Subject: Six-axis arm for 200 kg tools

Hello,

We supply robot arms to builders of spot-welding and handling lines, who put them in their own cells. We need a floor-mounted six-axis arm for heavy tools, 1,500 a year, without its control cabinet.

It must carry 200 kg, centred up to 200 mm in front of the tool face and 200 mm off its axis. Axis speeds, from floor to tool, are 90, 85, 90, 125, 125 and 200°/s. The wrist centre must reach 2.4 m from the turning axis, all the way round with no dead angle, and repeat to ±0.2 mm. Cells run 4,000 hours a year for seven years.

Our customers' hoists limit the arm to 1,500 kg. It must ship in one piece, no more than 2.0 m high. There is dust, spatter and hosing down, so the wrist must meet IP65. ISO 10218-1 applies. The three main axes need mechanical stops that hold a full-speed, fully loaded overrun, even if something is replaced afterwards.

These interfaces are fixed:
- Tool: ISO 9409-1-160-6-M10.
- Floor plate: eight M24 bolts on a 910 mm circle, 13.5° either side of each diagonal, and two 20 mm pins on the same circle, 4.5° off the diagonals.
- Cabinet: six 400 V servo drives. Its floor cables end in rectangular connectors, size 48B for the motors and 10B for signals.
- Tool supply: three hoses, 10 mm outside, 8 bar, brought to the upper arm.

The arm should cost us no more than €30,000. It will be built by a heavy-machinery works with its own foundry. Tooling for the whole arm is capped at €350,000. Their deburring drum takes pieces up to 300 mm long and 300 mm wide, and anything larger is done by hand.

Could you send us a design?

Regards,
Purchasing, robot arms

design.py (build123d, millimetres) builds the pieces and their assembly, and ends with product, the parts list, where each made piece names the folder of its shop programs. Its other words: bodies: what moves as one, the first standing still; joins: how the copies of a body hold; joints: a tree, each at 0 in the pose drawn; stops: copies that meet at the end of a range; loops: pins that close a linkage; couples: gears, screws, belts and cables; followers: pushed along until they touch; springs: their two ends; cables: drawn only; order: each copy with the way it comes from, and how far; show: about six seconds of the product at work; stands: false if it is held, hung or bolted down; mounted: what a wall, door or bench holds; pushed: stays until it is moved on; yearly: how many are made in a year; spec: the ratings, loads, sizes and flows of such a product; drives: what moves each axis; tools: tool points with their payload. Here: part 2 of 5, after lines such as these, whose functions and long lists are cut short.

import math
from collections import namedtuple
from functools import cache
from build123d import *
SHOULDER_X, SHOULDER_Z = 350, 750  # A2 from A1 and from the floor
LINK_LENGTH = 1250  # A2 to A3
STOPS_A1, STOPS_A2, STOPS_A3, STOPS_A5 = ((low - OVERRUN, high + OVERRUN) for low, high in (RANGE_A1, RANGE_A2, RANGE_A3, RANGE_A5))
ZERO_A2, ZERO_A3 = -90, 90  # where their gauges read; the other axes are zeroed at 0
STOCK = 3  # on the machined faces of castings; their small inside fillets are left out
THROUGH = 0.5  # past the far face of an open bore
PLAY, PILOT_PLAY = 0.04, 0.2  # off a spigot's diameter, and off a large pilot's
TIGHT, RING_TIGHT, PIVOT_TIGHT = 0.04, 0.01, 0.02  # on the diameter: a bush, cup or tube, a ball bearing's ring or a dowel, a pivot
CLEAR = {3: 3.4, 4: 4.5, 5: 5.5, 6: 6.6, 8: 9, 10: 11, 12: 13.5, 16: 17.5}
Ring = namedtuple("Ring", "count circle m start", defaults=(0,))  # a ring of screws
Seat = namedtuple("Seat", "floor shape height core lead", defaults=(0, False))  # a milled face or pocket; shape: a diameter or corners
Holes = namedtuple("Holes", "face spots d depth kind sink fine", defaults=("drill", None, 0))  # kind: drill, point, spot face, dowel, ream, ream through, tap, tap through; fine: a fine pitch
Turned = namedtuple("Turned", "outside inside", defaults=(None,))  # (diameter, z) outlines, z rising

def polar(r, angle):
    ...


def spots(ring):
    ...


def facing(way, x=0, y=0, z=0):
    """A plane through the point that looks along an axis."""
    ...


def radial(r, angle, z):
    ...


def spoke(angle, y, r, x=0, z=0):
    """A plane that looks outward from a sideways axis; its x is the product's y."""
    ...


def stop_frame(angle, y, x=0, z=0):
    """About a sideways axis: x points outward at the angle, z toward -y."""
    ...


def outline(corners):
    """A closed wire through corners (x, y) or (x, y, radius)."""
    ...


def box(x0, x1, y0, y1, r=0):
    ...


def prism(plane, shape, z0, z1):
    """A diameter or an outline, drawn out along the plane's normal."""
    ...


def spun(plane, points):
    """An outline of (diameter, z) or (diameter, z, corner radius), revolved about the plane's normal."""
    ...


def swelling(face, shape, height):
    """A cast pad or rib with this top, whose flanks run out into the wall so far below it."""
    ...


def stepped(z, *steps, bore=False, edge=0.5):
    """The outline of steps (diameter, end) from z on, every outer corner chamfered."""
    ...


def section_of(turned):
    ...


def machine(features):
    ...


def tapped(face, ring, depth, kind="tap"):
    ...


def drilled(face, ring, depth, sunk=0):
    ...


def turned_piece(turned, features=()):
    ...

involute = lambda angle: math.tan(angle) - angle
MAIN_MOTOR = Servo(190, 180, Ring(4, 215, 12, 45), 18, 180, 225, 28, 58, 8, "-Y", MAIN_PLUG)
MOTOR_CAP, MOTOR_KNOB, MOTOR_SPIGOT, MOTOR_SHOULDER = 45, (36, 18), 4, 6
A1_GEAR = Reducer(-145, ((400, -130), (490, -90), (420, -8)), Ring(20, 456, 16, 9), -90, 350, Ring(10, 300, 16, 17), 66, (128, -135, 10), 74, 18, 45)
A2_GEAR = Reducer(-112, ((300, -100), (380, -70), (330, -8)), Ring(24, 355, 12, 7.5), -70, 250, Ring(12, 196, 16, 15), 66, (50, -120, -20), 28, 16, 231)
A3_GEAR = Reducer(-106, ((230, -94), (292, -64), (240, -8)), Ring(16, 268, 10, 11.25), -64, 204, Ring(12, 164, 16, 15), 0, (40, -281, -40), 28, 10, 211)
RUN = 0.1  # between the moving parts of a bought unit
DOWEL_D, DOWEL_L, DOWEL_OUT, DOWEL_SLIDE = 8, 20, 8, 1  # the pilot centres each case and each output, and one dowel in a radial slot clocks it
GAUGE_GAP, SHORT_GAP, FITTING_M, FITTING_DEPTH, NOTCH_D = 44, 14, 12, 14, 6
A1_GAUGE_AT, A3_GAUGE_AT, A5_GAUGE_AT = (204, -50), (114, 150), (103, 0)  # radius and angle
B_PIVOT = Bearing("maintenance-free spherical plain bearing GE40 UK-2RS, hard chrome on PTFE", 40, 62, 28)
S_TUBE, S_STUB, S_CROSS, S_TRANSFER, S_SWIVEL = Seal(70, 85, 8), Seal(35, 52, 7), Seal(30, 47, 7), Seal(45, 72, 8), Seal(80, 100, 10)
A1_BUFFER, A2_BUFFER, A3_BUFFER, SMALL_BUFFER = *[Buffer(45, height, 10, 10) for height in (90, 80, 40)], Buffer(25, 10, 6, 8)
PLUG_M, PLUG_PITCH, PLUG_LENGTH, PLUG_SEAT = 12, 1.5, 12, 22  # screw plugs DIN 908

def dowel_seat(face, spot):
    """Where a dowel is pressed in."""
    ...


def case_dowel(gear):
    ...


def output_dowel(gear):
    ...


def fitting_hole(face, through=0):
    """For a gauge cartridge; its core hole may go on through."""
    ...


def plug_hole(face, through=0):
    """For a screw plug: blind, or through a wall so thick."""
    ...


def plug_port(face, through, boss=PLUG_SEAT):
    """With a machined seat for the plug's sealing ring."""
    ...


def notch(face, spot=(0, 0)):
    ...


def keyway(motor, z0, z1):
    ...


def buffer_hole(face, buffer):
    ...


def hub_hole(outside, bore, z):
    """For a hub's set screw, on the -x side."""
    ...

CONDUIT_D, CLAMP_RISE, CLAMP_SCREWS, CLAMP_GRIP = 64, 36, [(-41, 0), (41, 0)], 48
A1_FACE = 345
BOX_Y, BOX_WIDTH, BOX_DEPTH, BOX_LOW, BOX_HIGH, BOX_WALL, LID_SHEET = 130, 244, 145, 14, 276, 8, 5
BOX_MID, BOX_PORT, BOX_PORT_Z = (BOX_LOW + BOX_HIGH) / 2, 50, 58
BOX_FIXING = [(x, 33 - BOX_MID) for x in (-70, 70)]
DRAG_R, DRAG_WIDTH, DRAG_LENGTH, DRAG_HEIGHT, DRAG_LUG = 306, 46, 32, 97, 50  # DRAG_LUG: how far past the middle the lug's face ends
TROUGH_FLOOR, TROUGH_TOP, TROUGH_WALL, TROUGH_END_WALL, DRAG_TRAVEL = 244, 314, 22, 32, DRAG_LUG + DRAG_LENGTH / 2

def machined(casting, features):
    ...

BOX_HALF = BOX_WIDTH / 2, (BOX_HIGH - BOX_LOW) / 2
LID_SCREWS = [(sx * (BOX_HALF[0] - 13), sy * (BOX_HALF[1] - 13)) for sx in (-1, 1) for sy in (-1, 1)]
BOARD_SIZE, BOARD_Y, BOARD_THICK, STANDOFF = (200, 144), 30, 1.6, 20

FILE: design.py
BOARD_INPUTS, BOARD_OUTPUT = [(x, y) for y in (-60, 60) for x in (-62, 0, 62)], (-80, 0)  # the sockets of A1 to A6, and the cabinet's
BOARD_SCREWS = [(x, y) for y in (-66, 66) for x in (-94, -31, 31, 94)] + [(-94, 0), (94, 0)]
BOARD_POSTS = [(x, y + BOARD_Y) for x, y in BOARD_SCREWS]
Socket = namedtuple("Socket", "half_width half_length columns rows")  # heavy rectangular connectors: the insert, and its contacts
MOTOR_SOCKET, DATA_SOCKET, SOCKET_DEPTH = Socket(35, 52, 4, 9), Socket(17, 29, 2, 3), 22  # sizes 48B and 10B
socket_screws = lambda socket: [(sx * (socket.half_width - 1), sy * (socket.half_length + 13)) for sx in (-1, 1) for sy in (-1, 1)]
BOX_FLOOR_PORT, EARTH_SPOT = facing("+Z", 0, BOX_PORT_Z - BOX_MID, BOX_WALL), (70, -65)
BOX_PAD, BOX_PAD_D, EARTH_D = BOX_WALL + 2, 16, 5  # the earth screw and the screws to the base bear on spot faces, which stay bare
# The places and diameters of the cables in their grommets, A1 to A6
POWER_D, SIGNAL_D, HOSE_D = (11, 11, 11, 9, 9, 9), (6,) * 6, 10
PORT_POWER, PORT_SIGNAL = (tuple((*polar(14, 60 * k), d) for k, d in enumerate(sizes)) for sizes in (POWER_D, SIGNAL_D))
PORT_HOSES = tuple((*polar(7, 120 * k), HOSE_D) for k in range(3))
TUBE_POWER = tuple((*polar(19.5, a), d) for a, d in zip((120, 40, 80, 0, -40, -80), POWER_D))
TUBE_SIGNAL, TUBE_HOSES = tuple((*polar(8, 120 - 60 * k), d) for k, d in enumerate(SIGNAL_D)), tuple((*polar(19.5, a), HOSE_D) for a in (160, 200, 240))
BOX_CUTS = [
    Seat(facing("-Z"), box(-BOX_HALF[0] - 8, BOX_HALF[0] + 8, -BOX_HALF[1] - 8, BOX_HALF[1] + 8, 12), STOCK),
    Holes(facing("-Z"), [(x, -y) for x, y in BOX_FIXING], CLEAR[8], BOX_PAD + STOCK),
    Holes(facing("-Z"), [(EARTH_SPOT[0], -EARTH_SPOT[1])], 6, BOX_PAD + STOCK, "tap through"),
    Holes(facing("+Z", z=BOX_PAD + STOCK), [*BOX_FIXING, EARTH_SPOT], BOX_PAD_D + 4, STOCK, "spot face"),
    Seat(facing("+Z", z=BOX_DEPTH), box(-BOX_HALF[0] - 8, BOX_HALF[0] + 8, -BOX_HALF[1] - 8, BOX_HALF[1] + 8, 12), STOCK, box(30 - BOX_HALF[0], BOX_HALF[0] - 30, 30 - BOX_HALF[1], BOX_HALF[1] - 30)),
    Holes(facing("+Z", z=BOX_DEPTH), LID_SCREWS, 6, 14, "tap"),
]
DATA_BOX_CUTS = BOX_CUTS + [Holes(facing("-Z"), [(x, -y) for x, y in BOARD_POSTS], 4, BOX_WALL, "tap through")]


@cache
def box_casting():
    (w, h), wall = BOX_HALF, BOX_WALL - 2
    with BuildPart() as casting:
        add(prism(Plane.XY, box(-w, w, -h, h, 12), -STOCK, BOX_DEPTH + STOCK))
        corner = [(w - wall, h - 22, 4), (w - 22, h - 22, 8), (w - 22, h - wall, 4)]
        room = [(sx * x, sy * y, r) for sx, sy in ((1, 1), (-1, 1), (-1, -1), (1, -1)) for x, y, r in corner[::sx * sy]]
        add(prism(Plane.XY, room, BOX_WALL, BOX_DEPTH + STOCK), mode=Mode.SUBTRACT)
        add(prism(BOX_FLOOR_PORT, BOX_PORT, -BOX_WALL - STOCK, 0), mode=Mode.SUBTRACT)
        add([prism(facing("+Z", x, y), BOX_PAD_D, BOX_WALL, BOX_PAD + STOCK) for x, y in (*BOX_FIXING, EARTH_SPOT)])
    return casting.part


@cache
def make_connector_box():
    return machined(box_casting(), BOX_CUTS)


@cache
def make_data_box():
    return machined(box_casting(), DATA_BOX_CUTS)


@cache
def make_grommet(hole, cables=None, depth=7):
    """Its flange lies on z = 0; it is drawn free, larger than its hole. It seals and grips each cable in a slit hole of its own, or only lines the edge."""
    free = hole + (2.6 if cables else 1.2)
    with BuildPart() as grommet:
        add(spun(Plane.XY, [(0, -depth), (hole - 2, -depth), (free, 2 - depth), (free, 0), (hole + 8, 0), (hole + 8, 2), (0, 2)]))
        add([prism(facing("+Z", x, y), d, -depth, 2) for x, y, d in cables or [(0, 0, hole - 7)]], mode=Mode.SUBTRACT)
    return grommet.part


TOOTHED_WASHER = 0.7


@cache
def make_earth_tag():
    with BuildPart() as tag:
        add([prism(Plane.XY, 12, 0, 1), prism(Plane.XY, box(-18, 0, -3, 3), 0, 1), prism(facing("-X", z=3.5), 7, 11, 21)])
        add(prism(Plane.XY, 6.4, 0, 1), mode=Mode.SUBTRACT)
    return tag.part


@cache
def make_toothed_washer():
    """DIN 6797 A for M6, pressed flat."""
    with BuildPart() as washer:
        add(prism(Plane.XY, [polar(r, 45 * k + a) for k in range(8) for r, a in ((4.3, -12), (5.5, -10), (5.5, 10), (4.3, 12))], 0, TOOTHED_WASHER))
        add(prism(Plane.XY, 6.4, 0, TOOTHED_WASHER), mode=Mode.SUBTRACT)
    return washer.part


def sheet_piece(shape, thickness, holes):
    """A flat blank; holes are (x, y, diameter) or outlines."""
    with BuildPart() as blank:
        add(prism(Plane.XY, shape, 0, thickness))
        add([prism(Plane.XY, h, 0, thickness) if isinstance(h, list) else prism(facing("+Z", *h[:2]), h[2], 0, thickness) for h in holes], mode=Mode.SUBTRACT)
    return blank.part


LID_SHAPE = box(-BOX_HALF[0], BOX_HALF[0], -BOX_HALF[1], BOX_HALF[1], 12)
OUTLET_HOLE, THIN_NUT, INLETS = 13, 6, [(BOX_HALF[0] + 24, y) for y in (40, 72, 104)]  # the tool's hoses end on an ear of the data lid, outside the box
DATA_LID_SHAPE = [*LID_SHAPE[:2], (BOX_HALF[0], 16, 8), (BOX_HALF[0] + 48, 16, 12), (BOX_HALF[0] + 48, BOX_HALF[1], 12), LID_SHAPE[3]]
lid_holes = lambda socket: [*[(x, y, CLEAR[6]) for x, y in LID_SCREWS], box(-socket.half_width - 1, socket.half_width + 1, -socket.half_length - 4, socket.half_length + 4, 2)]
LID_HOLES, DATA_LID_HOLES = lid_holes(MOTOR_SOCKET), lid_holes(DATA_SOCKET) + [(x, y, OUTLET_HOLE) for x, y in INLETS]
LID_TAPS, DATA_LID_TAPS = ([Holes(facing("+Z", z=LID_SHEET), socket_screws(socket), 4, LID_SHEET, "tap through")] for socket in (MOTOR_SOCKET, DATA_SOCKET))


@cache
def make_box_lid():
    return machined(sheet_piece(LID_SHAPE, LID_SHEET, LID_HOLES), LID_TAPS)


@cache
def make_data_lid():
    return machined(sheet_piece(DATA_LID_SHAPE, LID_SHEET, DATA_LID_HOLES), DATA_LID_TAPS)


@cache
def make_floor_socket(size):
    around = lambda x, y, r: box(-size.half_width - x, size.half_width + x, -size.half_length - y, size.half_length + y, r)
    with BuildPart() as socket:
        add([prism(Plane.XY, around(5, 18, 4), 0, 5), prism(Plane.XY, around(4, 7, 5), 5, 28), prism(Plane.XY, around(0, 0, 2), -SOCKET_DEPTH, 0)])
        add(prism(Plane.XY, around(0, 3, 3), 14, 28), mode=Mode.SUBTRACT)
        with BuildSketch(Plane.XY.offset(14)), GridLocations(16, 11, size.columns, size.rows):
            Circle(2)
        extrude(amount=-8, mode=Mode.SUBTRACT)
        machine([Holes(facing("+Z", z=5), socket_screws(size), CLEAR[4], 5)])
    return socket.part


@cache
def make_resolver_board():
    return sheet_piece(box(-BOARD_SIZE[0] / 2, BOARD_SIZE[0] / 2, -BOARD_SIZE[1] / 2, BOARD_SIZE[1] / 2), BOARD_THICK, [(x, y, 4.3) for x, y in BOARD_SCREWS])


@cache
def make_standoff():
    with BuildPart() as standoff:
        with BuildSketch():
            RegularPolygon(3.5, 6, major_radius=False)
        extrude(amount=STANDOFF)
        add(prism(Plane.XY, 4, -7, 0))
        add(prism(Plane.XY, 4, STANDOFF - 10, STANDOFF), mode=Mode.SUBTRACT)
    return standoff.part


# ---------------------------------------------------------------- A1 spur stage and cable tube
# The stage runs in 0.5 l of gear oil ISO VG 320. A lip seal in the wheel shuts the way down along the tube, and an O-ring the joint between the column and the reducer's output
SPUR_MODULE, PINION_TEETH, WHEEL_TEETH, SPUR_BACKLASH = 2.5, 21, 91, 0.12
SPUR_CENTRES, A1_MOTOR_ANGLE, A1_MOTOR_Z = SPUR_MODULE * (PINION_TEETH + WHEEL_TEETH) / 2, 143, 417
WHEEL_Z, WHEEL_WIDTH, WHEEL_RING = A1_FACE + A1_GEAR.sleeve[2], 24, Ring(6, 108, 8)
WHEEL_SEAL = WHEEL_WIDTH - 2 - S_TUBE.width
WHEEL = Turned(stepped(-2, (SPUR_MODULE * (WHEEL_TEETH + 2), WHEEL_WIDTH - 2)), stepped(-2, (A1_GEAR.sleeve[0] + PLAY, 0), (A1_GEAR.bore, WHEEL_SEAL), (S_TUBE.outer, WHEEL_WIDTH - 2), bore=True))
WHEEL_CUTS = [drilled(facing("+Z", z=WHEEL_WIDTH - 2), WHEEL_RING, WHEEL_WIDTH - 2, 9)]
PINION_Z, PINION_WIDTH = WHEEL_Z - 1, 27
PINION = Turned(stepped(0, (SPUR_MODULE * (PINION_TEETH + 2), PINION_WIDTH), (44, A1_MOTOR_Z - MOTOR_SHOULDER - PINION_Z)), stepped(0, (MAIN_MOTOR.shaft, A1_MOTOR_Z - MOTOR_SHOULDER - PINION_Z), bore=True))
SPUR_ROOM_D, SPUR_ROOM_TOP, WELL_D, WELL_FLOOR = 256, WHEEL_Z + WHEEL_WIDTH + 5, 64, PINION_Z - 3  # the pinion's well is milled, and its floor bridges the O-ring
PINION_HOLE = hub_hole(44, MAIN_MOTOR.shaft, PINION_WIDTH + 16)
TUBE_D, TUBE_BORE, TUBE_END, TUBE_LAND, TUBE_TOP = 74, 62, -212, (-55, -32), 5
CABLE_TUBE = Turned(stepped(TUBE_END, (TUBE_BORE + 5, TUBE_LAND[0]), (S_TUBE.bore, TUBE_LAND[1]), (TUBE_D + TIGHT, 0), (TUBE_D + 8, TUBE_TOP)), stepped(TUBE_END, (TUBE_BORE, TUBE_TOP), bore=True))


def tooth_gaps(teeth, z0, z1):
    """What the hob takes from a blank; a tooth points along +x."""
    r, pressure = SPUR_MODULE * teeth / 2, math.radians(20)
    base, flank = r * math.cos(pressure), []
    for rise in (-1.25, -0.85, -0.55, -0.25, 0.1, 0.55, 1.2):
        at = r + rise * SPUR_MODULE
        half = (math.pi * SPUR_MODULE / 2 - SPUR_BACKLASH) / 2 / r + involute(pressure) - involute(math.acos(min(1, base / at)))
        flank.append((at, 180 / teeth - math.degrees(half)))
    flank[0] = (flank[0][0], flank[0][1] * 0.85)
    gap = [(at, -a) for at, a in flank] + flank[::-1]
    return [prism(Plane.XY, [polar(at, a + 360 * (k + 0.5) / teeth) for at, a in gap], z0, z1) for k in range(teeth)]


@cache
def make_a1_wheel():
    with BuildPart() as wheel:
        revolve(section_of(WHEEL), Axis.Z)
        add(tooth_gaps(WHEEL_TEETH, -2, WHEEL_WIDTH), mode=Mode.SUBTRACT)
        machine(WHEEL_CUTS)
    return wheel.part


@cache
def make_a1_pinion():
    with BuildPart() as pinion:
        revolve(section_of(PINION), Axis.Z)
        add(tooth_gaps(PINION_TEETH, 0, PINION_WIDTH), mode=Mode.SUBTRACT)
        add(keyway(MAIN_MOTOR, 0, A1_MOTOR_Z), mode=Mode.SUBTRACT)
        machine([PINION_HOLE])
    return pinion.part


@cache
def make_cable_tube():
    return turned_piece(CABLE_TUBE)


# ---------------------------------------------------------------- rotating column
DECK_D, DECK_LOW, DECK_TOP, RIM_TOP, HUB_D, HUB_TOP = 900, 352, 370, 384, 384, 402
COLUMN_REAR, COLUMN_WALL, INNER_Y, OUTER_Y = -440, 16, -74, 246
A2_FACE_Y, A2_SEAT_Y, COWL_D, COWL_END, COWL_MOUTH = -90, 10, 410, 268, 312
TRUNNION_X, TRUNNION_Z, DRUM_Y, TRUNNION_BOSS_Y = -332, 633, -266, -108
PAD_Y0, PAD_Y1, PAD_TOP = -458, -412, 497
BRACKET_THICK, BRACKET_SCREWS, BRACKET_HEADS = 36, (-400, -288), 462
BRACKET_Y, BRACKET_TOE, ABUTMENT = PAD_Y0 + BRACKET_THICK / 2, -150, 12  # the springs pull the toe against a step of the pad
LIFTING_HOLES = [(-330, 470, PAD_Y1 - PAD_Y0), (-185, 462, 22)]  # x, z, wall
INNER_WALL = [(COLUMN_REAR, DECK_TOP), (COLUMN_REAR, 650, 30), (-385, 700, 60), (-215, 740, 500), (-40, 850, 500), (215, 959, 120), (330, 941), (330, 560), (250, 470, 60), (255, DECK_TOP)]
OUTER_WALL = [(COLUMN_REAR, DECK_TOP), (COLUMN_REAR, 632, 20), (-290, 640, 500), (-40, 695, 350), (130, 830, 250), (225, 905), (400, 800), (470, 620), (385, 480, 200), (370, DECK_TOP)]
PEDESTAL = [(190, DECK_TOP), (190, 700), (520, 700), (505, 620), (412, 470, 200), (392, DECK_TOP)]
RIBS, RIB_Y = [(112, 640), (-52, 622)], OUTER_Y + 10  # x and top. Their holes are dry and take the fork-lift pockets; screws and plugs keep the threads clean
# A closed box under the drum ties the bracket's pad to the inner wall. Under 19 kN each, the outer trunnion gives 0.2 more than the inner one,
# which moves the rod's eye 0.45 aside, within the 0.55 that the guide bush allows
BEAM_SHAPE = [(-405, DECK_LOW), (-405, 425, 20), (-320, 462, 60), (-125, 462, 30), (-40, DECK_LOW)]
LEDGE_SHAPE = [(-315, OUTER_Y - 12), (290, OUTER_Y - 12), (170, 296, 200), (-60, 322, 600), (-315, 296, 24)]
LEDGE_TOP, DECK_PLUG, BRIDGE_BOSS, EDGE_R = 404, facing("+Z", -200, 320, DECK_TOP + 4), facing("+Z", -400, 175, 664), 6
# Two ribs carry the melt from the deck to the A2 seat's ring, and on to the flare of the inner wall
FEED_WIDTH, FEED_THICK, FEED_X, FEED_ANGLE = 56, 38, 330, 222
SIDE_PAD = facing("+Y", -410, OUTER_Y + 8, 545)
COVER_SCREWS = [(y, z) for y in (INNER_Y + 22, OUTER_Y - 22) for z in (390, 598)]
REAR_FACE = facing("-X", COLUMN_REAR)
A1_MOTOR_FACE = Plane((*polar(SPUR_CENTRES, A1_MOTOR_ANGLE), A1_MOTOR_Z), (*polar(1, A1_MOTOR_ANGLE), 0))
A2_AXIS = lambda way, y: facing(way, SHOULDER_X, y, SHOULDER_Z)
LUG_ANGLES, LUG_Z = (-18, 104), 402
CLAMP_LUGS = [radial(DECK_D / 2 + 2, a, LUG_Z) for a in LUG_ANGLES]
STOP_FROM, STOP_TO, STOP_SCREWS, STOP_Y, STOP_WIDTH, STOP_SHEET = 12, 108, (30, 60, 90), 22, 62, 5
cowl_spot = lambda angle, y, r=COWL_D / 2: spoke(angle, y, r, SHOULDER_X, SHOULDER_Z)
# The stop block's buffers meet two lugs on the link's barrel, whose faces lie along a radius at a spread from the block's middle. Its foot lies in a channel, which is milled
# with the seat of the A2 reducer
A2_STOP_ANGLE, A2_STOP_SPREAD, A2_STOP_R, A2_STOP_Y = 126, 23, 216, -103
A2_LUG_BACK = 20  # the buffers reach so far past that radius, and the lugs' faces stand as far back from it
BLOCK_PAD_R, BLOCK_PAD_Y, BLOCK_HALF, BLOCK_TOP, CHANNEL_END, CHANNEL_R, SHOULDER_WALL = 224, -36, 38, 30, 4, 10.5, 22
BLOCK_PAD, BLOCK_SCREWS = cowl_spot(A2_STOP_ANGLE, BLOCK_PAD_Y, BLOCK_PAD_R), [(-18, 0), (18, 0)]
CHANNEL = stop_frame(A2_STOP_ANGLE, CHANNEL_END, SHOULDER_X, SHOULDER_Z)
# The spur stage is filled through one plug in the hub's roof, and drawn off through the other, by a tube that passes the wheel
OIL_PLUGS, OIL_BOSS = [facing("+Z", *polar((SPUR_ROOM_D - PLUG_M) / 2, a), HUB_TOP + 3) for a in (50, 75)], 28
FORK_SCREWS, FORK_PLUGS = [facing("+Y", x, RIB_Y, 440) for x, _ in RIBS], [facing("+Y", x, RIB_Y, top - 21) for x, top in RIBS]
A1_GAUGE = facing("+Z", *polar(*A1_GAUGE_AT), A1_FACE + A1_GEAR.case[-1][1] + GAUGE_GAP)
WALL_CLAMP = Plane((130, INNER_Y + COLUMN_WALL, 490), (0, 0, 1), (0, 1, 0))  # holds the harness ahead of A2
trunnion_face = lambda way, y: facing(way, TRUNNION_X, y, TRUNNION_Z)
COLUMN_CUTS = [
    Seat(facing("-Z", z=A1_FACE - 4), HUB_D + 10, STOCK, 220),
    Seat(facing("-Z", z=A1_FACE), A1_GEAR.output, 4, 220, True),
    Holes(facing("-Z", z=A1_FACE), [(x, -y) for x, y in spots(A1_GEAR.output_ring)], 16, 28, "tap"),
    *[Seat(facing("-Z", x, BRACKET_Y, BRACKET_HEADS), 27, STOCK) for x in BRACKET_SCREWS],
    Holes(facing("+Z", z=PAD_TOP), [(x, BRACKET_Y) for x in BRACKET_SCREWS], CLEAR[16], PAD_TOP - BRACKET_HEADS),
    Seat(A1_MOTOR_FACE, 242, STOCK, 56),
    Seat(facing("+Z", z=A1_MOTOR_Z), TUBE_D + 9, STOCK),
    Seat(facing("+Z", z=SPUR_ROOM_TOP - 1), TUBE_D, A1_MOTOR_Z - SPUR_ROOM_TOP + 1, 56, True),
    Seat(A1_MOTOR_FACE.offset(-5), MAIN_MOTOR.pilot, 5, 56, True),
    Seat(A1_MOTOR_FACE.offset(WELL_FLOOR - A1_MOTOR_Z), WELL_D, A1_MOTOR_Z - 5 - WELL_FLOOR),
    tapped(A1_MOTOR_FACE, MAIN_MOTOR.screws, 20),
    *[cut for face in OIL_PLUGS for cut in plug_port(face, face.origin.Z - SPUR_ROOM_TOP, OIL_BOSS)],
    *plug_port(DECK_PLUG, DECK_PLUG.origin.Z - DECK_LOW, 40),
    Seat(A1_GAUGE, 38, STOCK),
    Seat(facing("+Z", z=PAD_TOP), box(COLUMN_REAR - 12, BRACKET_TOE, PAD_Y0 - 12, PAD_Y1 + 12, 11), STOCK),
    Seat(facing("+Z", z=PAD_TOP), box(BRACKET_TOE - 30, BRACKET_TOE, PAD_Y0 - 12, PAD_Y1 + 12, 11), ABUTMENT),
    Seat(A2_AXIS("-Y", A2_SEAT_Y), 388, STOCK, 280),
    Seat(A2_AXIS("-Y", A2_SEAT_Y + 36), A2_GEAR.case[0][0], 36, 280, True),
    tapped(A2_AXIS("-Y", A2_SEAT_Y), A2_GEAR.flange_ring, 23),
    Seat(CHANNEL, box(BLOCK_PAD_R, BLOCK_PAD_R + BLOCK_TOP + 14, -BLOCK_HALF, BLOCK_HALF, CHANNEL_R), CHANNEL_END - INNER_Y),
    Seat(trunnion_face("-Y", TRUNNION_BOSS_Y), 130, STOCK),
    Seat(trunnion_face("-Y", TRUNNION_BOSS_Y + B_PIVOT.width), B_PIVOT.outer, B_PIVOT.width, 50, True),
]
COLUMN_HOLES = [
    *[Holes(facing("-Y", y=PAD_Y0 + 2), [(x, z)], 20, wall - 2, "tap through") for x, z, wall in LIFTING_HOLES],
    Holes(REAR_FACE, [(-y, z) for y, z in COVER_SCREWS], 6, 10, "tap"),
    *[Holes(face, CLAMP_SCREWS, 8, 14, "tap") for face in CLAMP_LUGS],
    *[Holes(cowl_spot(a, STOP_Y), [(0, 0)], 8, 13, "tap") for a in STOP_SCREWS],
    *[Holes(face, [(0, 0)], 16, RIB_Y - OUTER_Y + COLUMN_WALL, "tap through") for face in FORK_SCREWS],
    *[plug_hole(face) for face in FORK_PLUGS],
    *fitting_hole(A1_GAUGE, GAUGE_GAP - 8),
    Holes(BRIDGE_BOSS, [(0, 0)], 12, 18, "tap"),
    Holes(SIDE_PAD, [(0, -25)], 12, 14, "tap"),
    Holes(SIDE_PAD, [(0, 22), (0, 52)], 6, 10, "tap"),
    Holes(WALL_CLAMP.offset(-COLUMN_WALL).reverse(), CLAMP_SCREWS, 8, COLUMN_WALL, "tap through"),
    Holes(BLOCK_PAD, BLOCK_SCREWS, 16, 27, "tap through"),
    dowel_seat(facing("-Z", z=A1_FACE), output_dowel(A1_GEAR)),
    dowel_seat(A2_AXIS("-Y", A2_SEAT_Y), case_dowel(A2_GEAR)),
]

@cache
def column_casting():
    side, deck = Plane.XZ, DECK_D / 2  # the side plane looks along -y
    wall = lambda shape, y0, y1: prism(side, shape, -y1, -y0)
    cowl = A2_AXIS("+Y", 0)
    under_dish = lambda rise: spun(Plane.XY, [(0, 300), (1400, 300), (1400, 446 + rise), (1280, 446 + rise), (DECK_D - 20, DECK_LOW + rise), (0, DECK_LOW + rise)])
    with BuildPart() as wing:  # the dish that rises to the pad of the pivot bracket
        add(prism(Plane.XY, box(COLUMN_REAR, 0, PAD_Y0 + 4, INNER_Y), DECK_LOW, PAD_TOP))
        add(spun(Plane.XY, [(DECK_D - 40, DECK_LOW), (DECK_D - 20, DECK_LOW), (1280, 446), (1280, 466), (DECK_D - 40, DECK_TOP)]), mode=Mode.INTERSECT)
        add(wall([(COLUMN_REAR, 350), (COLUMN_REAR, PAD_TOP + STOCK), (BRACKET_TOE - STOCK, PAD_TOP + STOCK), (BRACKET_TOE - STOCK, PAD_TOP + ABUTMENT),
                  (BRACKET_TOE + 10, PAD_TOP + ABUTMENT), (-80, 423, 200), (30, RIM_TOP - 4), (30, 350)], PAD_Y0, PAD_Y1))
        add(prism(Plane.XY, [(-268, PAD_Y1 + 1), (-205, PAD_Y0 + 22), (-120, PAD_Y0 + 22), (-60, PAD_Y1 + 1)], 432, 520), mode=Mode.SUBTRACT)
        add(under_dish(0), mode=Mode.SUBTRACT)
    with BuildPart() as beam:
        add(wall(BEAM_SHAPE, PAD_Y1 - 2, INNER_Y + 2))
        add(under_dish(2), mode=Mode.SUBTRACT)
    with BuildPart() as beam_room:  # its core stands on two prints through the deck
        add(Solid.extrude(side.offset(-INNER_Y) * Face(outline(BEAM_SHAPE).offset_2d(-COLUMN_WALL)), (0, PAD_Y1 - INNER_Y, 0)))
        add([under_dish(DECK_TOP - DECK_LOW + 1), prism(Plane.XY, HUB_D + 24, 300, PAD_TOP)], mode=Mode.SUBTRACT)
        add([prism(facing("+Z", x, y), 56, 300, DECK_TOP + 30) for x, y in ((-290, -140), (-200, -320))])
    with BuildPart() as ledge:  # at the foot of the outer wall, with a scallop round the deck's plug
        add(prism(Plane.XY, LEDGE_SHAPE, DECK_TOP - 1, LEDGE_TOP))
        fillet([e for e in ledge.edges().group_by(Axis.Z)[-1] if e.center().Y > OUTER_Y], 3 * EDGE_R)
        add(prism(DECK_PLUG, 100, -6, 40), mode=Mode.SUBTRACT)
    with BuildPart() as outer_wall:
        add(wall(OUTER_WALL, OUTER_Y - COLUMN_WALL, OUTER_Y))
        fillet([e for face in outer_wall.faces().filter_by(side) for e in face.edges() if e.center().Z > DECK_TOP], EDGE_R)
    with BuildPart() as flare:  # the inner wall, and its blend into the cowl
        add(wall(INNER_WALL, INNER_Y, 100))
        fillet([e for e in flare.edges().group_by(Axis.Y)[0] if e.center().Z > DECK_TOP and e.center().X < 230], EDGE_R)
        add(spun(cowl, [(396, INNER_Y), (2000, INNER_Y), (2000, INNER_Y + COLUMN_WALL), (COWL_D + 40, INNER_Y + COLUMN_WALL, 70), (COWL_D - 2, 60), (396, 60)]), mode=Mode.INTERSECT)
        add([wall([(235, 860), (235, 1000), (400, 1000), (400, 480), (250, 480), (235, 640)], INNER_Y, A2_SEAT_Y - STOCK), wall(box(270, 400, 860, 1000), INNER_Y, 100)], mode=Mode.SUBTRACT)
    with BuildPart() as casting:
        add(spun(Plane.XY, [(0, A1_FACE - 4 - STOCK), (HUB_D, A1_FACE - 4 - STOCK), (HUB_D + 10, DECK_LOW, 4), (DECK_D, DECK_LOW, 5), (DECK_D, RIM_TOP, 6), (DECK_D - 30, RIM_TOP, 6),
                            (DECK_D - 60, DECK_TOP, 20), (HUB_D + 20, DECK_TOP, 12), (HUB_D - 10, HUB_TOP, 12), (0, HUB_TOP)]))
        add(prism(Plane.XY, box(COLUMN_REAR, 0, INNER_Y, OUTER_Y), DECK_LOW, DECK_TOP + 1))
        add(prism(Plane.XY, box(-deck - 10, COLUMN_REAR, -deck, deck), 300, PAD_TOP), mode=Mode.SUBTRACT)
        add([wing.part, prism(A1_MOTOR_FACE, 238, DECK_TOP - A1_MOTOR_Z - 2, STOCK), prism(facing("+Z", z=A1_MOTOR_Z), 90, -20, STOCK)])
        add([flare.part, outer_wall.part])
        add(wall(box(COLUMN_REAR, COLUMN_REAR + COLUMN_WALL + 2, DECK_TOP, 634), INNER_Y + EDGE_R + 1, OUTER_Y - EDGE_R - 1))
        with BuildPart(mode=Mode.PRIVATE) as pedestal:
            add(wall(PEDESTAL, A2_SEAT_Y + 4, OUTER_Y - 2))
            add(prism(Plane.XY, [(150, 0), (560, 0), (520, 170, 90), (330, 300), (150, 300)], DECK_TOP, 700), mode=Mode.INTERSECT)
            add(wall([(150, 399), (150, 640), (485, 640), (394, 476, 200), (380, 399)], A2_SEAT_Y + 20, 190), mode=Mode.SUBTRACT)
            add(wall(box(FEED_X - FEED_WIDTH / 2, FEED_X + FEED_WIDTH / 2, DECK_TOP, 600), A2_SEAT_Y + 4, A2_SEAT_Y + 4 + FEED_THICK))
        add(pedestal.part)
        root, half = COWL_D / 2 - 5, FEED_WIDTH / 2
        add(prism(stop_frame(FEED_ANGLE, 0, SHOULDER_X, SHOULDER_Z), [(root, -half), (root + FEED_THICK, -half, 10), (root + FEED_THICK, half, 10), (root, half)], -40, -INNER_Y - 8))
        add(spun(cowl, [(0, A2_SEAT_Y - STOCK), (COWL_D, A2_SEAT_Y - STOCK), (COWL_D, 110, 400), (COWL_D - 24, 235, 60), (COWL_MOUTH + 30, COWL_END, 8), (0, COWL_END)]))
        add(Solid.make_loft([Wire.make_circle(r, facing("+Y", x, y, z)) for r, x, y, z in ((68, -368, INNER_Y + 1, 640), (26, -410, OUTER_Y - 1, 618))]))  # bridge
        add(spun(trunnion_face("+Y", 0), [(0, TRUNNION_BOSS_Y - STOCK), (110, TRUNNION_BOSS_Y - STOCK), (124, INNER_Y + 4), (90, -36), (0, -36)]))
        add([swelling(facing("+Y", x, RIB_Y, top), box(-22, 22, 0, top - DECK_TOP - 20, 21), RIB_Y - OUTER_Y) for x, top in RIBS])
        add([prism(face, box(-50, 54, -20, 20, 8), -24, 0) for face in CLAMP_LUGS] + [prism(A1_GAUGE, 34, -20, STOCK), prism(DECK_PLUG, 40, -8, STOCK), prism(BRIDGE_BOSS, 32, -25, 0)])
        add([prism(face, OIL_BOSS, -10, STOCK) for face in OIL_PLUGS])
        add(ledge.part)
        add([prism(SIDE_PAD, box(-22, 28, -62, 68, 12), -10, 0), wall(box(-370, -215, 520, 595, 5), OUTER_Y - 2, OUTER_Y + 2)])
        pad = prism(CHANNEL, box(180, BLOCK_PAD_R + BLOCK_TOP, -BLOCK_HALF - SHOULDER_WALL, BLOCK_HALF + SHOULDER_WALL, 3), -12, CHANNEL_END - INNER_Y)
        crest = BLOCK_PAD.from_local_coords((0, -BLOCK_HALF, BLOCK_TOP)).Z - 1  # one shoulder has a flat crown, on which the casting stands for milling
        add(pad - [prism(cowl, 396, INNER_Y, A2_SEAT_Y + 20), prism(Plane.XY, DECK_D, crest, crest + 50)])
        add(prism(CHANNEL, box(BLOCK_PAD_R + STOCK, 320, STOCK - BLOCK_HALF, BLOCK_HALF - STOCK, CHANNEL_R - STOCK), STOCK, 90), mode=Mode.SUBTRACT)
        add([prism(A1_GAUGE, 38, STOCK, 30), prism(cowl_spot(122, 190, 193), box(-30, 30, -30, 30, 8), 0, 20)], mode=Mode.SUBTRACT)
        lead = math.radians(STOPS_A1[1] - 180)
        add(prism(Plane.XY, [(-r, side * (DRAG_LUG - r * math.sin(lead)) / math.cos(lead), 3) for r, side in ((DRAG_R - 22, -1), (DRAG_R + 22, -1), (DRAG_R + 22, 1), (DRAG_R - 22, 1))],
                  TROUGH_TOP + 5, DECK_LOW + 1))
        add(prism(Plane.XY, box(-DRAG_R - 45, -DRAG_R + 45, INNER_Y + 2, 70, 20), DECK_TOP - 1, DECK_TOP + 14))  # the deck is thicker over that lug
        add(beam.part)
        add(beam_room.part, mode=Mode.SUBTRACT)
        add(spun(cowl, [(0, 0), (294, 0), (294, 44), (COWL_D - 32, 44, 10), (COWL_D - 32, 110, 400), (COWL_D - 54, 228, 50), (COWL_MOUTH, 252, 6), (COWL_MOUTH, 280), (0, 280)]), mode=Mode.SUBTRACT)
        add(wall([(300, 700), (205, 740), (178, 605, 30), (330, 596)], 170, 280), mode=Mode.SUBTRACT)  # the mouth's drop, where the A2 cables come in
        add(prism(facing("+Z", 250, 130), box(-45, 45, -55, 55, 30), 540, 660), mode=Mode.SUBTRACT)
        add(prism(REAR_FACE, box(36 - OUTER_Y, -INNER_Y - 36, 405, 572, 25), -30, 5), mode=Mode.SUBTRACT)
        add(wall(box(-412, -325, 386, 470, 16), OUTER_Y - 30, OUTER_Y + 5), mode=Mode.SUBTRACT)  # the conduit's way out
        add([wall(box(COLUMN_REAR + COLUMN_WALL + 2, -290, 550, 648, 10), -35, 120), prism(trunnion_face("+Y", 0), 52, -120, TRUNNION_BOSS_Y + B_PIVOT.width + 3)], mode=Mode.SUBTRACT)
        add([prism(Plane.XY, SPUR_ROOM_D, 300, SPUR_ROOM_TOP), prism(Plane.XY, 60, 300, A1_MOTOR_Z + 10), prism(A1_MOTOR_FACE, WELL_D - 2 * STOCK, WELL_FLOOR + STOCK - A1_MOTOR_Z, 10)],
            mode=Mode.SUBTRACT)  # room for the spur stage
        add([prism(facing("-Z", x, BRACKET_Y, BRACKET_HEADS), 28, STOCK, 90) for x in BRACKET_SCREWS], mode=Mode.SUBTRACT)
        add([prism(facing("-Y", x, PAD_Y0 + 2, z), 40, 0, 3) for x, z, _ in LIFTING_HOLES], mode=Mode.SUBTRACT)  # cast, not spot-faced
    return casting.part


@cache
def make_column():
    return machined(column_casting(), COLUMN_CUTS + COLUMN_HOLES)


COVER_SHEET = 2
COVER_SHAPE = [(-y, z, 8) for y, z, _ in box(INNER_Y + 8, OUTER_Y - 8, 300, 612)]
COVER_HOLES = [(-y, z, CLEAR[6]) for y, z in COVER_SCREWS]


@cache
def make_rear_cover():
    return sheet_piece(COVER_SHAPE, COVER_SHEET, COVER_HOLES)


@cache
def make_stop_band():
    """Rolled about z, to lie on the cowl."""
    r = COWL_D / 2
    with BuildPart() as band:
        revolve(Plane.XZ * Face(outline(box(r, r + STOP_SHEET, 0, STOP_WIDTH))), Axis.Z, STOP_TO - STOP_FROM)
        machine(STOP_HOLES)
    return band.part


STOP_HOLES = [Holes(radial(COWL_D / 2 + STOP_SHEET, a - STOP_FROM, 10), [(0, 0)], CLEAR[8], STOP_SHEET + 1) for a in STOP_SCREWS]

# Stop block: its foot lies on z = 0, and its head hangs beside the link's barrel, with a buffer on each side and the gauge of A2
BLOCK_X, BLOCK_LOW = [y - BLOCK_PAD_Y for y in (A2_STOP_Y - 23, INNER_Y - 3, CHANNEL_END)], 196 - BLOCK_PAD_R
BLOCK_SHAPE, BLOCK_RELIEF = box(BLOCK_X[0], BLOCK_X[2], PILOT_PLAY / 2 - BLOCK_HALF, BLOCK_HALF - PILOT_PLAY / 2), CHANNEL_R + 0.5  # rebates clear the channel's round corners
A2_NOTCH_R, A2_GAUGE_Y = 190, -98
A2_GAUGE = facing("+Z", A2_GAUGE_Y - BLOCK_PAD_Y, 0, A2_NOTCH_R + GAUGE_GAP - BLOCK_PAD_R)
A2_LUG_FACES = [Plane((A2_STOP_Y - BLOCK_PAD_Y, 0, -BLOCK_PAD_R), (1, 0, 0), (0, side * polar(1, A2_STOP_SPREAD)[0], -polar(1, A2_STOP_SPREAD)[1])) for side in (-1, 1)]
A2_BUFFERS = [Plane(face.from_local_coords((0, -side * A2_STOP_R, A2_LUG_BACK - A2_BUFFER.height)), face.x_dir, face.z_dir) for face, side in zip(A2_LUG_FACES, (-1, 1))]
BLOCK_CUTS = [
    Seat(facing("-Z"), box(BLOCK_X[1], BLOCK_X[2] + 12, -BLOCK_HALF - 12, BLOCK_HALF + 12, 11), -BLOCK_LOW),
    *[Seat(facing("-Z", z=BLOCK_RELIEF), box(BLOCK_X[1], BLOCK_X[2] + 6, y, y + 2 * BLOCK_RELIEF, 5.2), BLOCK_RELIEF) for y in (BLOCK_HALF - BLOCK_RELIEF, -BLOCK_HALF - BLOCK_RELIEF)],
    *[Seat(Plane(face.from_local_coords((BLOCK_X[1] + 1 - face.origin.X, 0, 0)), face.z_dir, (-1, 0, 0)), box(0, 34, -42, 42, 10.5), BLOCK_X[1] + 1 - BLOCK_X[0]) for face in A2_BUFFERS],
    Holes(facing("+Z", z=BLOCK_TOP), BLOCK_SCREWS, CLEAR[16], BLOCK_TOP),
    Seat(A2_GAUGE, 30, BLOCK_TOP - A2_GAUGE.origin.Z),
]
BLOCK_HOLES = [*fitting_hole(A2_GAUGE, A2_GAUGE.origin.Z - BLOCK_LOW), *[buffer_hole(face, A2_BUFFER) for face in A2_BUFFERS]]


@cache
def make_stop_block():
    return machined(prism(Plane.XY, BLOCK_SHAPE, BLOCK_LOW, BLOCK_TOP), BLOCK_CUTS + BLOCK_HOLES)


# A2 motor flange
ADAPTER_RING, ADAPTER_THICK = Ring(8, 276, 8, 22.5), 20
MOTOR_FLANGE = Turned(stepped(-4, (A2_GEAR.output + RUN - PLAY, 0), (296, ADAPTER_THICK)), stepped(-4, (MAIN_MOTOR.pilot, ADAPTER_THICK), bore=True))
MOTOR_FLANGE_CUTS = [drilled(facing("+Z", z=ADAPTER_THICK), ADAPTER_RING, ADAPTER_THICK), tapped(facing("+Z", z=ADAPTER_THICK), MAIN_MOTOR.screws, ADAPTER_THICK + 4, "tap through")]


@cache
def make_motor_flange():
    return turned_piece(MOTOR_FLANGE, MOTOR_FLANGE_CUTS)


# ---------------------------------------------------------------- counterbalance; the drum's axis is x, its trunnions lie on y
CRANK, CRANK_ANGLE = 175, 99.7  # the rod's pin on the link, from A2
PIN_X, PIN_Z = polar(CRANK, CRANK_ANGLE)
DRUM_D, DRUM_BORE, DRUM_REAR, DRUM_FRONT, DRUM_BOSS = 282, 258, -183, 372, 138
DRUM_RING, REAR_PLATE, FRONT_PLATE = Ring(4, 288, 12, 45), 12, 16
DRUM_DOWELS, DRUM_DOWEL_PLAY = [polar(137, DRUM_RING.start + 5.5 + a) for a in (0, 180)], 0.1  # they centre the rod's guide
JACK_RING = Ring(4, 210, 12, 45)  # long screws in these holes hold the springs while the rod is pinned or unpinned; short ones hold the round cover
DRUM_COVER_D, DRUM_COVER_SHEET, NUT_WINDOW = 270, 3, 90  # the rod's nut is reached through the rear plate
TRUNNION_FLANGE, TRUNNION_THICK, TRUNNION_SPIGOT, TRUNNION_SCREWS = 124, 16, 46, [(x, y) for x in (-30, 30) for y in (-40, 40)]
# Three nested springs of 51CrV4, hot coiled with alternate hands, ground, shot-peened and preset. Each is centred on a step at both ends, and the slender inner one runs on a tube.
# Between upright and reached out their wire sees 400 to 760, 360 to 750 and 280 to 700 MPa: Goodman sums of 0.80, 0.79 and 0.75. None goes solid as A2 crushes a buffer
Spring = namedtuple("Spring", "wire outside coils free hand seat")  # seat: how high its step is
SEAT_STEP, SEAT_PLAY = 8, 2
SPRINGS = {"Outer spring": Spring(26, 246, 9, 755, "right", 0), "Middle spring": Spring(20, 184, 11.5, 700, "left", SEAT_STEP), "Inner spring": Spring(15, 134, 15, 630, "right", 2 * SEAT_STEP)}
SPIGOTS, INNER_SEAT = [s.outside - 2 * s.wire - SEAT_PLAY for s in SPRINGS.values()], SPRINGS["Inner spring"].seat
GUIDE_D, GUIDE_BORE, GUIDE_LENGTH, GUIDE_SPIGOT, GUIDE_GRIP = 100, 80, 244, 82, 24
ROD_D, ROD_REACH, ROD_THREAD, ROD_SCREWED, EYE_REACH, EYE_WIDTH = 45, 680, 30, 44, 105, 44  # ROD_REACH: pin to the outer spring's seat
SPRING_PLATE_THICK, SPRING_PLATE_HUB, NUT_SEAT, NUT_HEIGHT, BUSH_D, CAP_HOLE = 16, 32, 12, 24, 55, 54
DRUM_SIDES = [facing("+Y", y=DRUM_BOSS), facing("-Y", y=-DRUM_BOSS)]
DRUM_CUTS = [
    *[cut for way, x in (("+X", DRUM_FRONT), ("-X", DRUM_REAR)) for cut in (Seat(facing(way, x), 330, STOCK, DRUM_BORE - 10), tapped(facing(way, x), DRUM_RING, 24))],
    *[cut for face in DRUM_SIDES for cut in (Seat(face, TRUNNION_FLANGE + 16, STOCK), Seat(face.offset(-13), TRUNNION_SPIGOT, 13, 0, True), Holes(face, TRUNNION_SCREWS, 10, 18, "tap through"))],
    *[dowel_seat(facing("+X", DRUM_FRONT), spot) for spot in DRUM_DOWELS],
]


@cache
def drum_casting():
    axis, x0, x1 = facing("+X"), DRUM_REAR - STOCK, DRUM_FRONT + STOCK
    with BuildPart() as casting:
        add(spun(axis, [(0, x0), (DRUM_D, x0), (DRUM_D, -16), (DRUM_D + 16, -10, 3), (DRUM_D + 16, 36, 3), (DRUM_D, 42), (DRUM_D, x1), (0, x1)]))
        for k in range(DRUM_RING.count):
            add(prism(axis.rotated((DRUM_RING.start + 90 * k, 0, 0)), [(130, -26), (DRUM_RING.circle / 2 + 18, -9, 12), (DRUM_RING.circle / 2 + 18, 9, 12), (130, 26)], x0, x1))
        add(prism(facing("+Y"), TRUNNION_FLANGE + 6, -DRUM_BOSS - STOCK + 0.5, DRUM_BOSS + STOCK - 0.5))
        add([prism(face, TRUNNION_FLANGE + 20, STOCK - 0.5, 30) for face in DRUM_SIDES], mode=Mode.SUBTRACT)
        add(prism(axis, DRUM_BORE, x0, x1), mode=Mode.SUBTRACT)
    return casting.part


@cache
def make_drum():
    return machined(drum_casting(), DRUM_CUTS)


PLATE_SHAPE = [(*polar(r, DRUM_RING.start + 90 * k + a), round_) for k in range(4) for r, a, round_ in ((174, 0, 26), (152, 28, 90), (152, 62, 90))]
PLATE_HOLES, DRUM_COVER_HOLES = ([(x, y, CLEAR[ring.m]) for x, y in spots(ring)] for ring in (DRUM_RING, JACK_RING))
REAR_PLATE_HOLES = [*PLATE_HOLES, (0, 0, NUT_WINDOW)]
FRONT_PLATE_CUTS = [Seat(facing("+Z", z=-THROUGH), BUSH_D, FRONT_PLATE + THROUGH, BUSH_D - 5, True), Holes(facing("+Z", z=FRONT_PLATE), DRUM_DOWELS, DOWEL_D + DRUM_DOWEL_PLAY, FRONT_PLATE, "ream through")]
REAR_PLATE_CUTS = [tapped(facing("+Z", z=REAR_PLATE), JACK_RING, REAR_PLATE, "tap through")]


@cache
def make_rear_plate():
    return machined(sheet_piece(PLATE_SHAPE, REAR_PLATE, REAR_PLATE_HOLES), REAR_PLATE_CUTS)


@cache
def make_drum_cover():
    return sheet_piece(DRUM_COVER_D, DRUM_COVER_SHEET, DRUM_COVER_HOLES)


@cache
def make_front_plate():
    return machined(sheet_piece(PLATE_SHAPE, FRONT_PLATE, PLATE_HOLES), FRONT_PLATE_CUTS)


@cache
def make_guide_bush():
    # Pressing it in takes 0.04 off its bore, and leaves 0.08 of play
    return turned_piece(Turned(stepped(-45, (BUSH_D + TIGHT, 0), (BUSH_D + 12, 5)), stepped(-45, (ROD_D + 0.12, 5), bore=True)))


ROD_FRONT = ROD_REACH - EYE_REACH
ROD_TAIL = NUT_SEAT - NUT_HEIGHT - 3
ROD = Turned(stepped(ROD_TAIL, (ROD_THREAD, NUT_SEAT + 2), (26.5, NUT_SEAT + 8), (ROD_THREAD + 2, SPRING_PLATE_HUB), (ROD_D, ROD_FRONT), (26.5, ROD_FRONT + 6), (ROD_THREAD, ROD_FRONT + ROD_SCREWED), edge=1))
ROD_THREADS = [(ROD_TAIL, NUT_SEAT + 2), (ROD_FRONT + 6, ROD_FRONT + ROD_SCREWED)]
SEAT_STEPS = (SPIGOTS[0], SEAT_STEP), (SPIGOTS[1], INNER_SEAT)
SPRING_PLATE = Turned(stepped(-SPRING_PLATE_THICK, (DRUM_BORE - 10, 0), *SEAT_STEPS, (SPIGOTS[2], SPRING_PLATE_HUB), edge=1),
                      stepped(-SPRING_PLATE_THICK, (72, NUT_SEAT), (ROD_THREAD + 2.1, SPRING_PLATE_HUB), bore=True))
SPRING_SEAT = Turned(stepped(0, *SEAT_STEPS, (GUIDE_SPIGOT + 0.1, INNER_SEAT + GUIDE_GRIP), edge=1), stepped(0, (BUSH_D + PILOT_PLAY, INNER_SEAT + GUIDE_GRIP), bore=True))  # centred by the guide bush
GUIDE_TUBE = Turned(stepped(0, (GUIDE_D, GUIDE_LENGTH), edge=3), stepped(0, (GUIDE_SPIGOT, GUIDE_GRIP + 1), (GUIDE_BORE, GUIDE_LENGTH), bore=True))
EYE_SHAPE = [(-EYE_REACH, -24, 3), (-62, -24, 40), (-30, -46, 40), (46, -46, 46), (46, 46, 46), (-30, 46, 40), (-62, 24, 40), (-EYE_REACH, 24, 3)]
EYE_CUTS = [
    Seat(facing("+Z", z=B_PIVOT.width / 2), box(-46, 70, -80, 80, 11), (EYE_WIDTH - B_PIVOT.width) / 2),
    Seat(facing("+Z", z=-B_PIVOT.width / 2), B_PIVOT.outer, B_PIVOT.width, 0, True),
    Seat(facing("+Z", z=-EYE_WIDTH / 2 - THROUGH), 54, (EYE_WIDTH - B_PIVOT.width) / 2 + THROUGH),
    Holes(facing("-X", -EYE_REACH), [(0, 0)], ROD_THREAD, ROD_SCREWED + 3, "tap"),
]
EYE_LOCK = Holes(facing("-Y", 24 - EYE_REACH, -24), [(0, 0)], 6, 25 - ROD_THREAD / 2, "tap through")
TRUNNION_SHOULDER = TRUNNION_BOSS_Y - DRUM_Y - DRUM_BOSS
TRUNNION = Turned(stepped(-8, (TRUNNION_SPIGOT - PLAY, 0), (TRUNNION_FLANGE, TRUNNION_THICK), (47, TRUNNION_SHOULDER), (B_PIVOT.bore, TRUNNION_SHOULDER + B_PIVOT.width)))
TRUNNION_CUTS = [Holes(facing("+Z", z=TRUNNION_THICK), TRUNNION_SCREWS, CLEAR[10], TRUNNION_THICK, "drill", (18, 10))]
HORN_Y0, HORN_Y1, FORK_Y, PIN_END, PIN_D = -362, -292, -240, -212, 48
PIN_SHOULDER, SPACER_LENGTH = PIN_END - DRUM_Y + B_PIVOT.width / 2, FORK_Y - DRUM_Y - B_PIVOT.width / 2  # they hold the eye's bearing in the middle of the fork
CRANK_PIN = Turned(stepped(0, (B_PIVOT.bore, PIN_SHOULDER), (PIN_D, PIN_END - HORN_Y0 - 7.5), (54, PIN_END - HORN_Y0), edge=1))
PIN_SPACER = Turned(stepped(0, (PIN_D - 1, SPACER_LENGTH)), stepped(0, (B_PIVOT.bore + 0.1, SPACER_LENGTH), bore=True))
PULLER_HOLE = Holes(facing("+Z", z=PIN_END - HORN_Y0), [(0, 0)], 12, 18, "tap")
BRACKET_SHAPE = [(x - TRUNNION_X, z - TRUNNION_Z, r) for x, z, r in ((-436, PAD_TOP, 0), (BRACKET_TOE, PAD_TOP, 0), (BRACKET_TOE, PAD_TOP + ABUTMENT, 0), (-312, 734, 14), (-380, 734, 14))]
BRACKET_SEAT = DRUM_Y - DRUM_BOSS - TRUNNION_SHOULDER - B_PIVOT.width - PAD_Y0  # depth of the bearing's floor under the outer face
BRACKET_CUTS = [
    Seat(facing("-Z", z=-BRACKET_SEAT), B_PIVOT.outer, BRACKET_THICK - BRACKET_SEAT, 0, True),
    Seat(facing("-Z", z=THROUGH), CAP_HOLE, BRACKET_SEAT + THROUGH),
    Holes(facing("-Y", y=PAD_TOP - TRUNNION_Z), [(x - TRUNNION_X, -BRACKET_THICK / 2) for x in BRACKET_SCREWS], 16, 28, "tap"),
]
BRACKET_HOLE = Holes(facing("+Y", y=BRACKET_SHAPE[-1][1]), [(-14, BRACKET_THICK / 2)], 16, 24, "tap")  # for a lifting eye


@cache
def make_rod():
    return turned_piece(ROD)


@cache
def make_spring_plate():
    return turned_piece(SPRING_PLATE)


@cache
def make_spring_seat():
    return turned_piece(SPRING_SEAT)


@cache
def make_guide_tube():
    return turned_piece(GUIDE_TUBE)


@cache
def make_rod_nut():
    with BuildPart() as nut:
        with BuildSketch():
            RegularPolygon(23, 6, major_radius=False)
            Circle(ROD_THREAD / 2, mode=Mode.SUBTRACT)
        extrude(amount=NUT_HEIGHT)
    return nut.part


@cache
def make_rod_eye():
    return machined(prism(Plane.XY, EYE_SHAPE, -EYE_WIDTH / 2, EYE_WIDTH / 2), EYE_CUTS + [EYE_LOCK])


def fitted_length(spring):
    return round(SPRING_FITTED - 2 * spring.seat, 2)


@cache
def make_spring(name):
    wire, outside, *_ = SPRINGS[name]
    with BuildPart() as spring:
        with BuildSketch():
            Circle(outside / 2)
            Circle(outside / 2 - wire, mode=Mode.SUBTRACT)
        extrude(amount=fitted_length(SPRINGS[name]))
    return spring.part


@cache
def make_trunnion():
    return turned_piece(TRUNNION, TRUNNION_CUTS)


@cache
def make_pin_spacer():
    return turned_piece(PIN_SPACER)


@cache
def make_crank_pin():
    return turned_piece(CRANK_PIN, [PULLER_HOLE])


@cache
def make_pivot_bracket():
    return machined(prism(Plane.XY, BRACKET_SHAPE, -BRACKET_THICK, 0), BRACKET_CUTS + [BRACKET_HOLE])


@cache
def make_sealing_cap():
    with BuildPart() as cap:
        add(spun(Plane.XY, [(0, 0), (51, 0), (51, 1 - BRACKET_SEAT), (53, 1 - BRACKET_SEAT), (55.2, 2 - BRACKET_SEAT), (55.2, 0), (68, 0), (68, 1.5), (62, 3), (0, 3)]))
    return cap.part


# ---------------------------------------------------------------- link arm; x runs from A2 to A3, the horn stands toward +z
LINK_WALL, BARREL_D, BARREL_Y, HEAD_Y, CUP_FLOOR, CUP_RIM, CUP_D = 11, 374, -230, -185, -215, -342, 244
LINK_ROWS = [  # x, outer face, inner face, back, belly, the back's bevel
    (-40, -356, -140, -166, 48, 34), (140, -362, -128, -188, 52, 40), (320, -365, -146, -198, 56, 46), (500, -365, -160, -188, 68, 46),
    (680, -365, -169, -168, 84, 42), (860, -363, -178, -150, 96, 36), (1040, -354, -187, -136, 104, 28), (1230, -336, -192, -126, 114, 18)]
HORN_SHAPE = [(320, 36), (250, 58, 150), (140, 132, 200), (PIN_X + 5, PIN_Z + 66, 44), (PIN_X - 62, PIN_Z + 8, 44), (-30, 36)]
LUG_SHAPE = [polar(180, -133), (*polar(226, -121), 10), polar(180, -109)]
link_axis = lambda way, y, x=0, z=0: facing(way, x, y, z)
DUCT_TILT, DUCT_X, DUCT_Z, DUCT_LENGTH, DUCT_SHEET, PAD_Y = 4, 600, -38, 770, 2, -368
DUCT_FACE = Plane((DUCT_X, PAD_Y, DUCT_Z), (-polar(1, DUCT_TILT)[1], 0, polar(1, DUCT_TILT)[0]), (0, -1, 0))  # the conduit runs along its y
DUCT_SADDLES, LINK_CLAMPS = (-260, 260), (-425, 425)
LINK_PADS = [Plane(DUCT_FACE.from_local_coords((0, y)), DUCT_FACE.x_dir, DUCT_FACE.z_dir) for y in DUCT_SADDLES + LINK_CLAMPS]
LINK_BOSSES = [link_axis("+Y", -171, 800, -45), *[link_axis("-Y", -378, x, z) for x, z in ((300, -127), (453, -116))]]  # for the user's own fittings
A2_NOTCH = spoke(A2_STOP_ANGLE + ZERO_A2, A2_GAUGE_Y, A2_NOTCH_R)
A3_GAUGE = link_axis("-Y", HEAD_Y - 4 - A3_GEAR.case[-1][1] - GAUGE_GAP, LINK_LENGTH + polar(*A3_GAUGE_AT)[0], polar(*A3_GAUGE_AT)[1])
A3_STOP_R, A3_STOP_Y, A3_LUG_HALF = 182, -132, 20  # a lug of the link carries two buffers, and meets one of the two ends of a lug of the arm
A3_BUFFERS = [link_axis(way, A3_STOP_Y, LINK_LENGTH - A3_STOP_R, side * A3_LUG_HALF) for way, side in (("+Z", 1), ("-Z", -1))]
LINK_EARTH = link_axis("-Y", CUP_FLOOR, LINK_LENGTH - 54)  # the link carries no motor, so it has an earth lead of its own, on the cup's bare floor
HEAD_CLAMP = Plane((1096, CUP_FLOOR - 12, 8), (0, 0, -1), (0, -1, 0))  # holds the harness ahead of A3
LINK_CUTS = [
    Seat(link_axis("+Y", A2_FACE_Y + 4), BARREL_D + 10, STOCK, 110),
    Seat(link_axis("+Y", A2_FACE_Y), A2_GEAR.output, 4, 110, True),
    tapped(link_axis("+Y", A2_FACE_Y), A2_GEAR.output_ring, 38, "tap through"),
    Seat(Plane(A2_NOTCH.from_local_coords((-11, 0)), A2_NOTCH.z_dir, (0, 1, 0)), box(0, 24, -22, 22, 10.5), 22),  # the face that the feeler of A2 passes
    Seat(link_axis("+Y", HEAD_Y, LINK_LENGTH), 290, STOCK, 70),
    Seat(link_axis("+Y", HEAD_Y - 4, LINK_LENGTH), A3_GEAR.output, 4, 70, True),
    Seat(link_axis("-Y", CUP_FLOOR, LINK_LENGTH), 200, STOCK, 70),
    Seat(A3_GAUGE, 26, STOCK),
    drilled(link_axis("-Y", CUP_FLOOR, LINK_LENGTH), A3_GEAR.output_ring, HEAD_Y - 4 - CUP_FLOOR),
    Seat(link_axis("-Y", HORN_Y0 + 8, PIN_X, PIN_Z), 58, 8 + STOCK),
    Seat(link_axis("-Y", FORK_Y, PIN_X, PIN_Z), PIN_D - PIVOT_TIGHT, FORK_Y - HORN_Y0 - 8, B_PIVOT.bore - 4, True),
    Seat(link_axis("-Y", PIN_END + 2, PIN_X, PIN_Z), B_PIVOT.bore - PIVOT_TIGHT, PIN_END + 2 - FORK_Y, B_PIVOT.bore - 4),
    *[cut for pad in LINK_PADS for cut in (Seat(pad, box(-66, 66, -32, 32, 11), STOCK), Holes(pad, CLAMP_SCREWS, 8, 14, "tap"))],
]
LOCK_X, LOCK_Z = polar(1, 131)  # the way of the crank pin's lock screw
PIN_LOCK = Holes(Plane((PIN_X + 48 * LOCK_X, (HORN_Y0 + HORN_Y1) / 2, PIN_Z + 48 * LOCK_Z), (0, 1, 0), (LOCK_X, 0, LOCK_Z)), [(0, 0)], 10, 49 - PIN_D / 2, "tap through")
LINK_HOLES = [
    PIN_LOCK, notch(A2_NOTCH), *fitting_hole(A3_GAUGE, GAUGE_GAP - 4), Holes(HEAD_CLAMP, CLAMP_SCREWS, 8, 14, "tap"),
    *[Holes(face, [(0, 0)], 8, 12, "tap") for face in LINK_BOSSES], *[buffer_hole(face, A3_BUFFER) for face in A3_BUFFERS], Holes(LINK_EARTH, [(0, 0)], 6, 11, "tap"),
    dowel_seat(link_axis("+Y", A2_FACE_Y), output_dowel(A2_GEAR)), dowel_seat(link_axis("+Y", HEAD_Y - 4, LINK_LENGTH), output_dowel(A3_GEAR)),
]


def link_section(row, inset=0):
    x, outer, inner, back, belly, bevel = row
    y0, y1, z0, z1 = outer + inset, inner - inset, back + inset, belly - inset
    corners = [(y0, z0 + bevel - 0.5 * inset, 24 - inset), (y0 + 1.3 * bevel - 0.5 * inset, z0, 24 - inset), (y1, z0, 85 - inset), (y1, z1, 72 - inset), (y0, z1, 22 - inset)]
    return facing("+X", x) * outline(corners)


def link_nose(inset=0):
    """What the slope from the outer face down to the barrel takes away."""
    return prism(Plane.XY, [(135 + 1.6 * inset, -372), (-30 + 0.6 * inset, BARREL_Y + inset), (-260, BARREL_Y + inset), (-260, -372)], -260, 60)
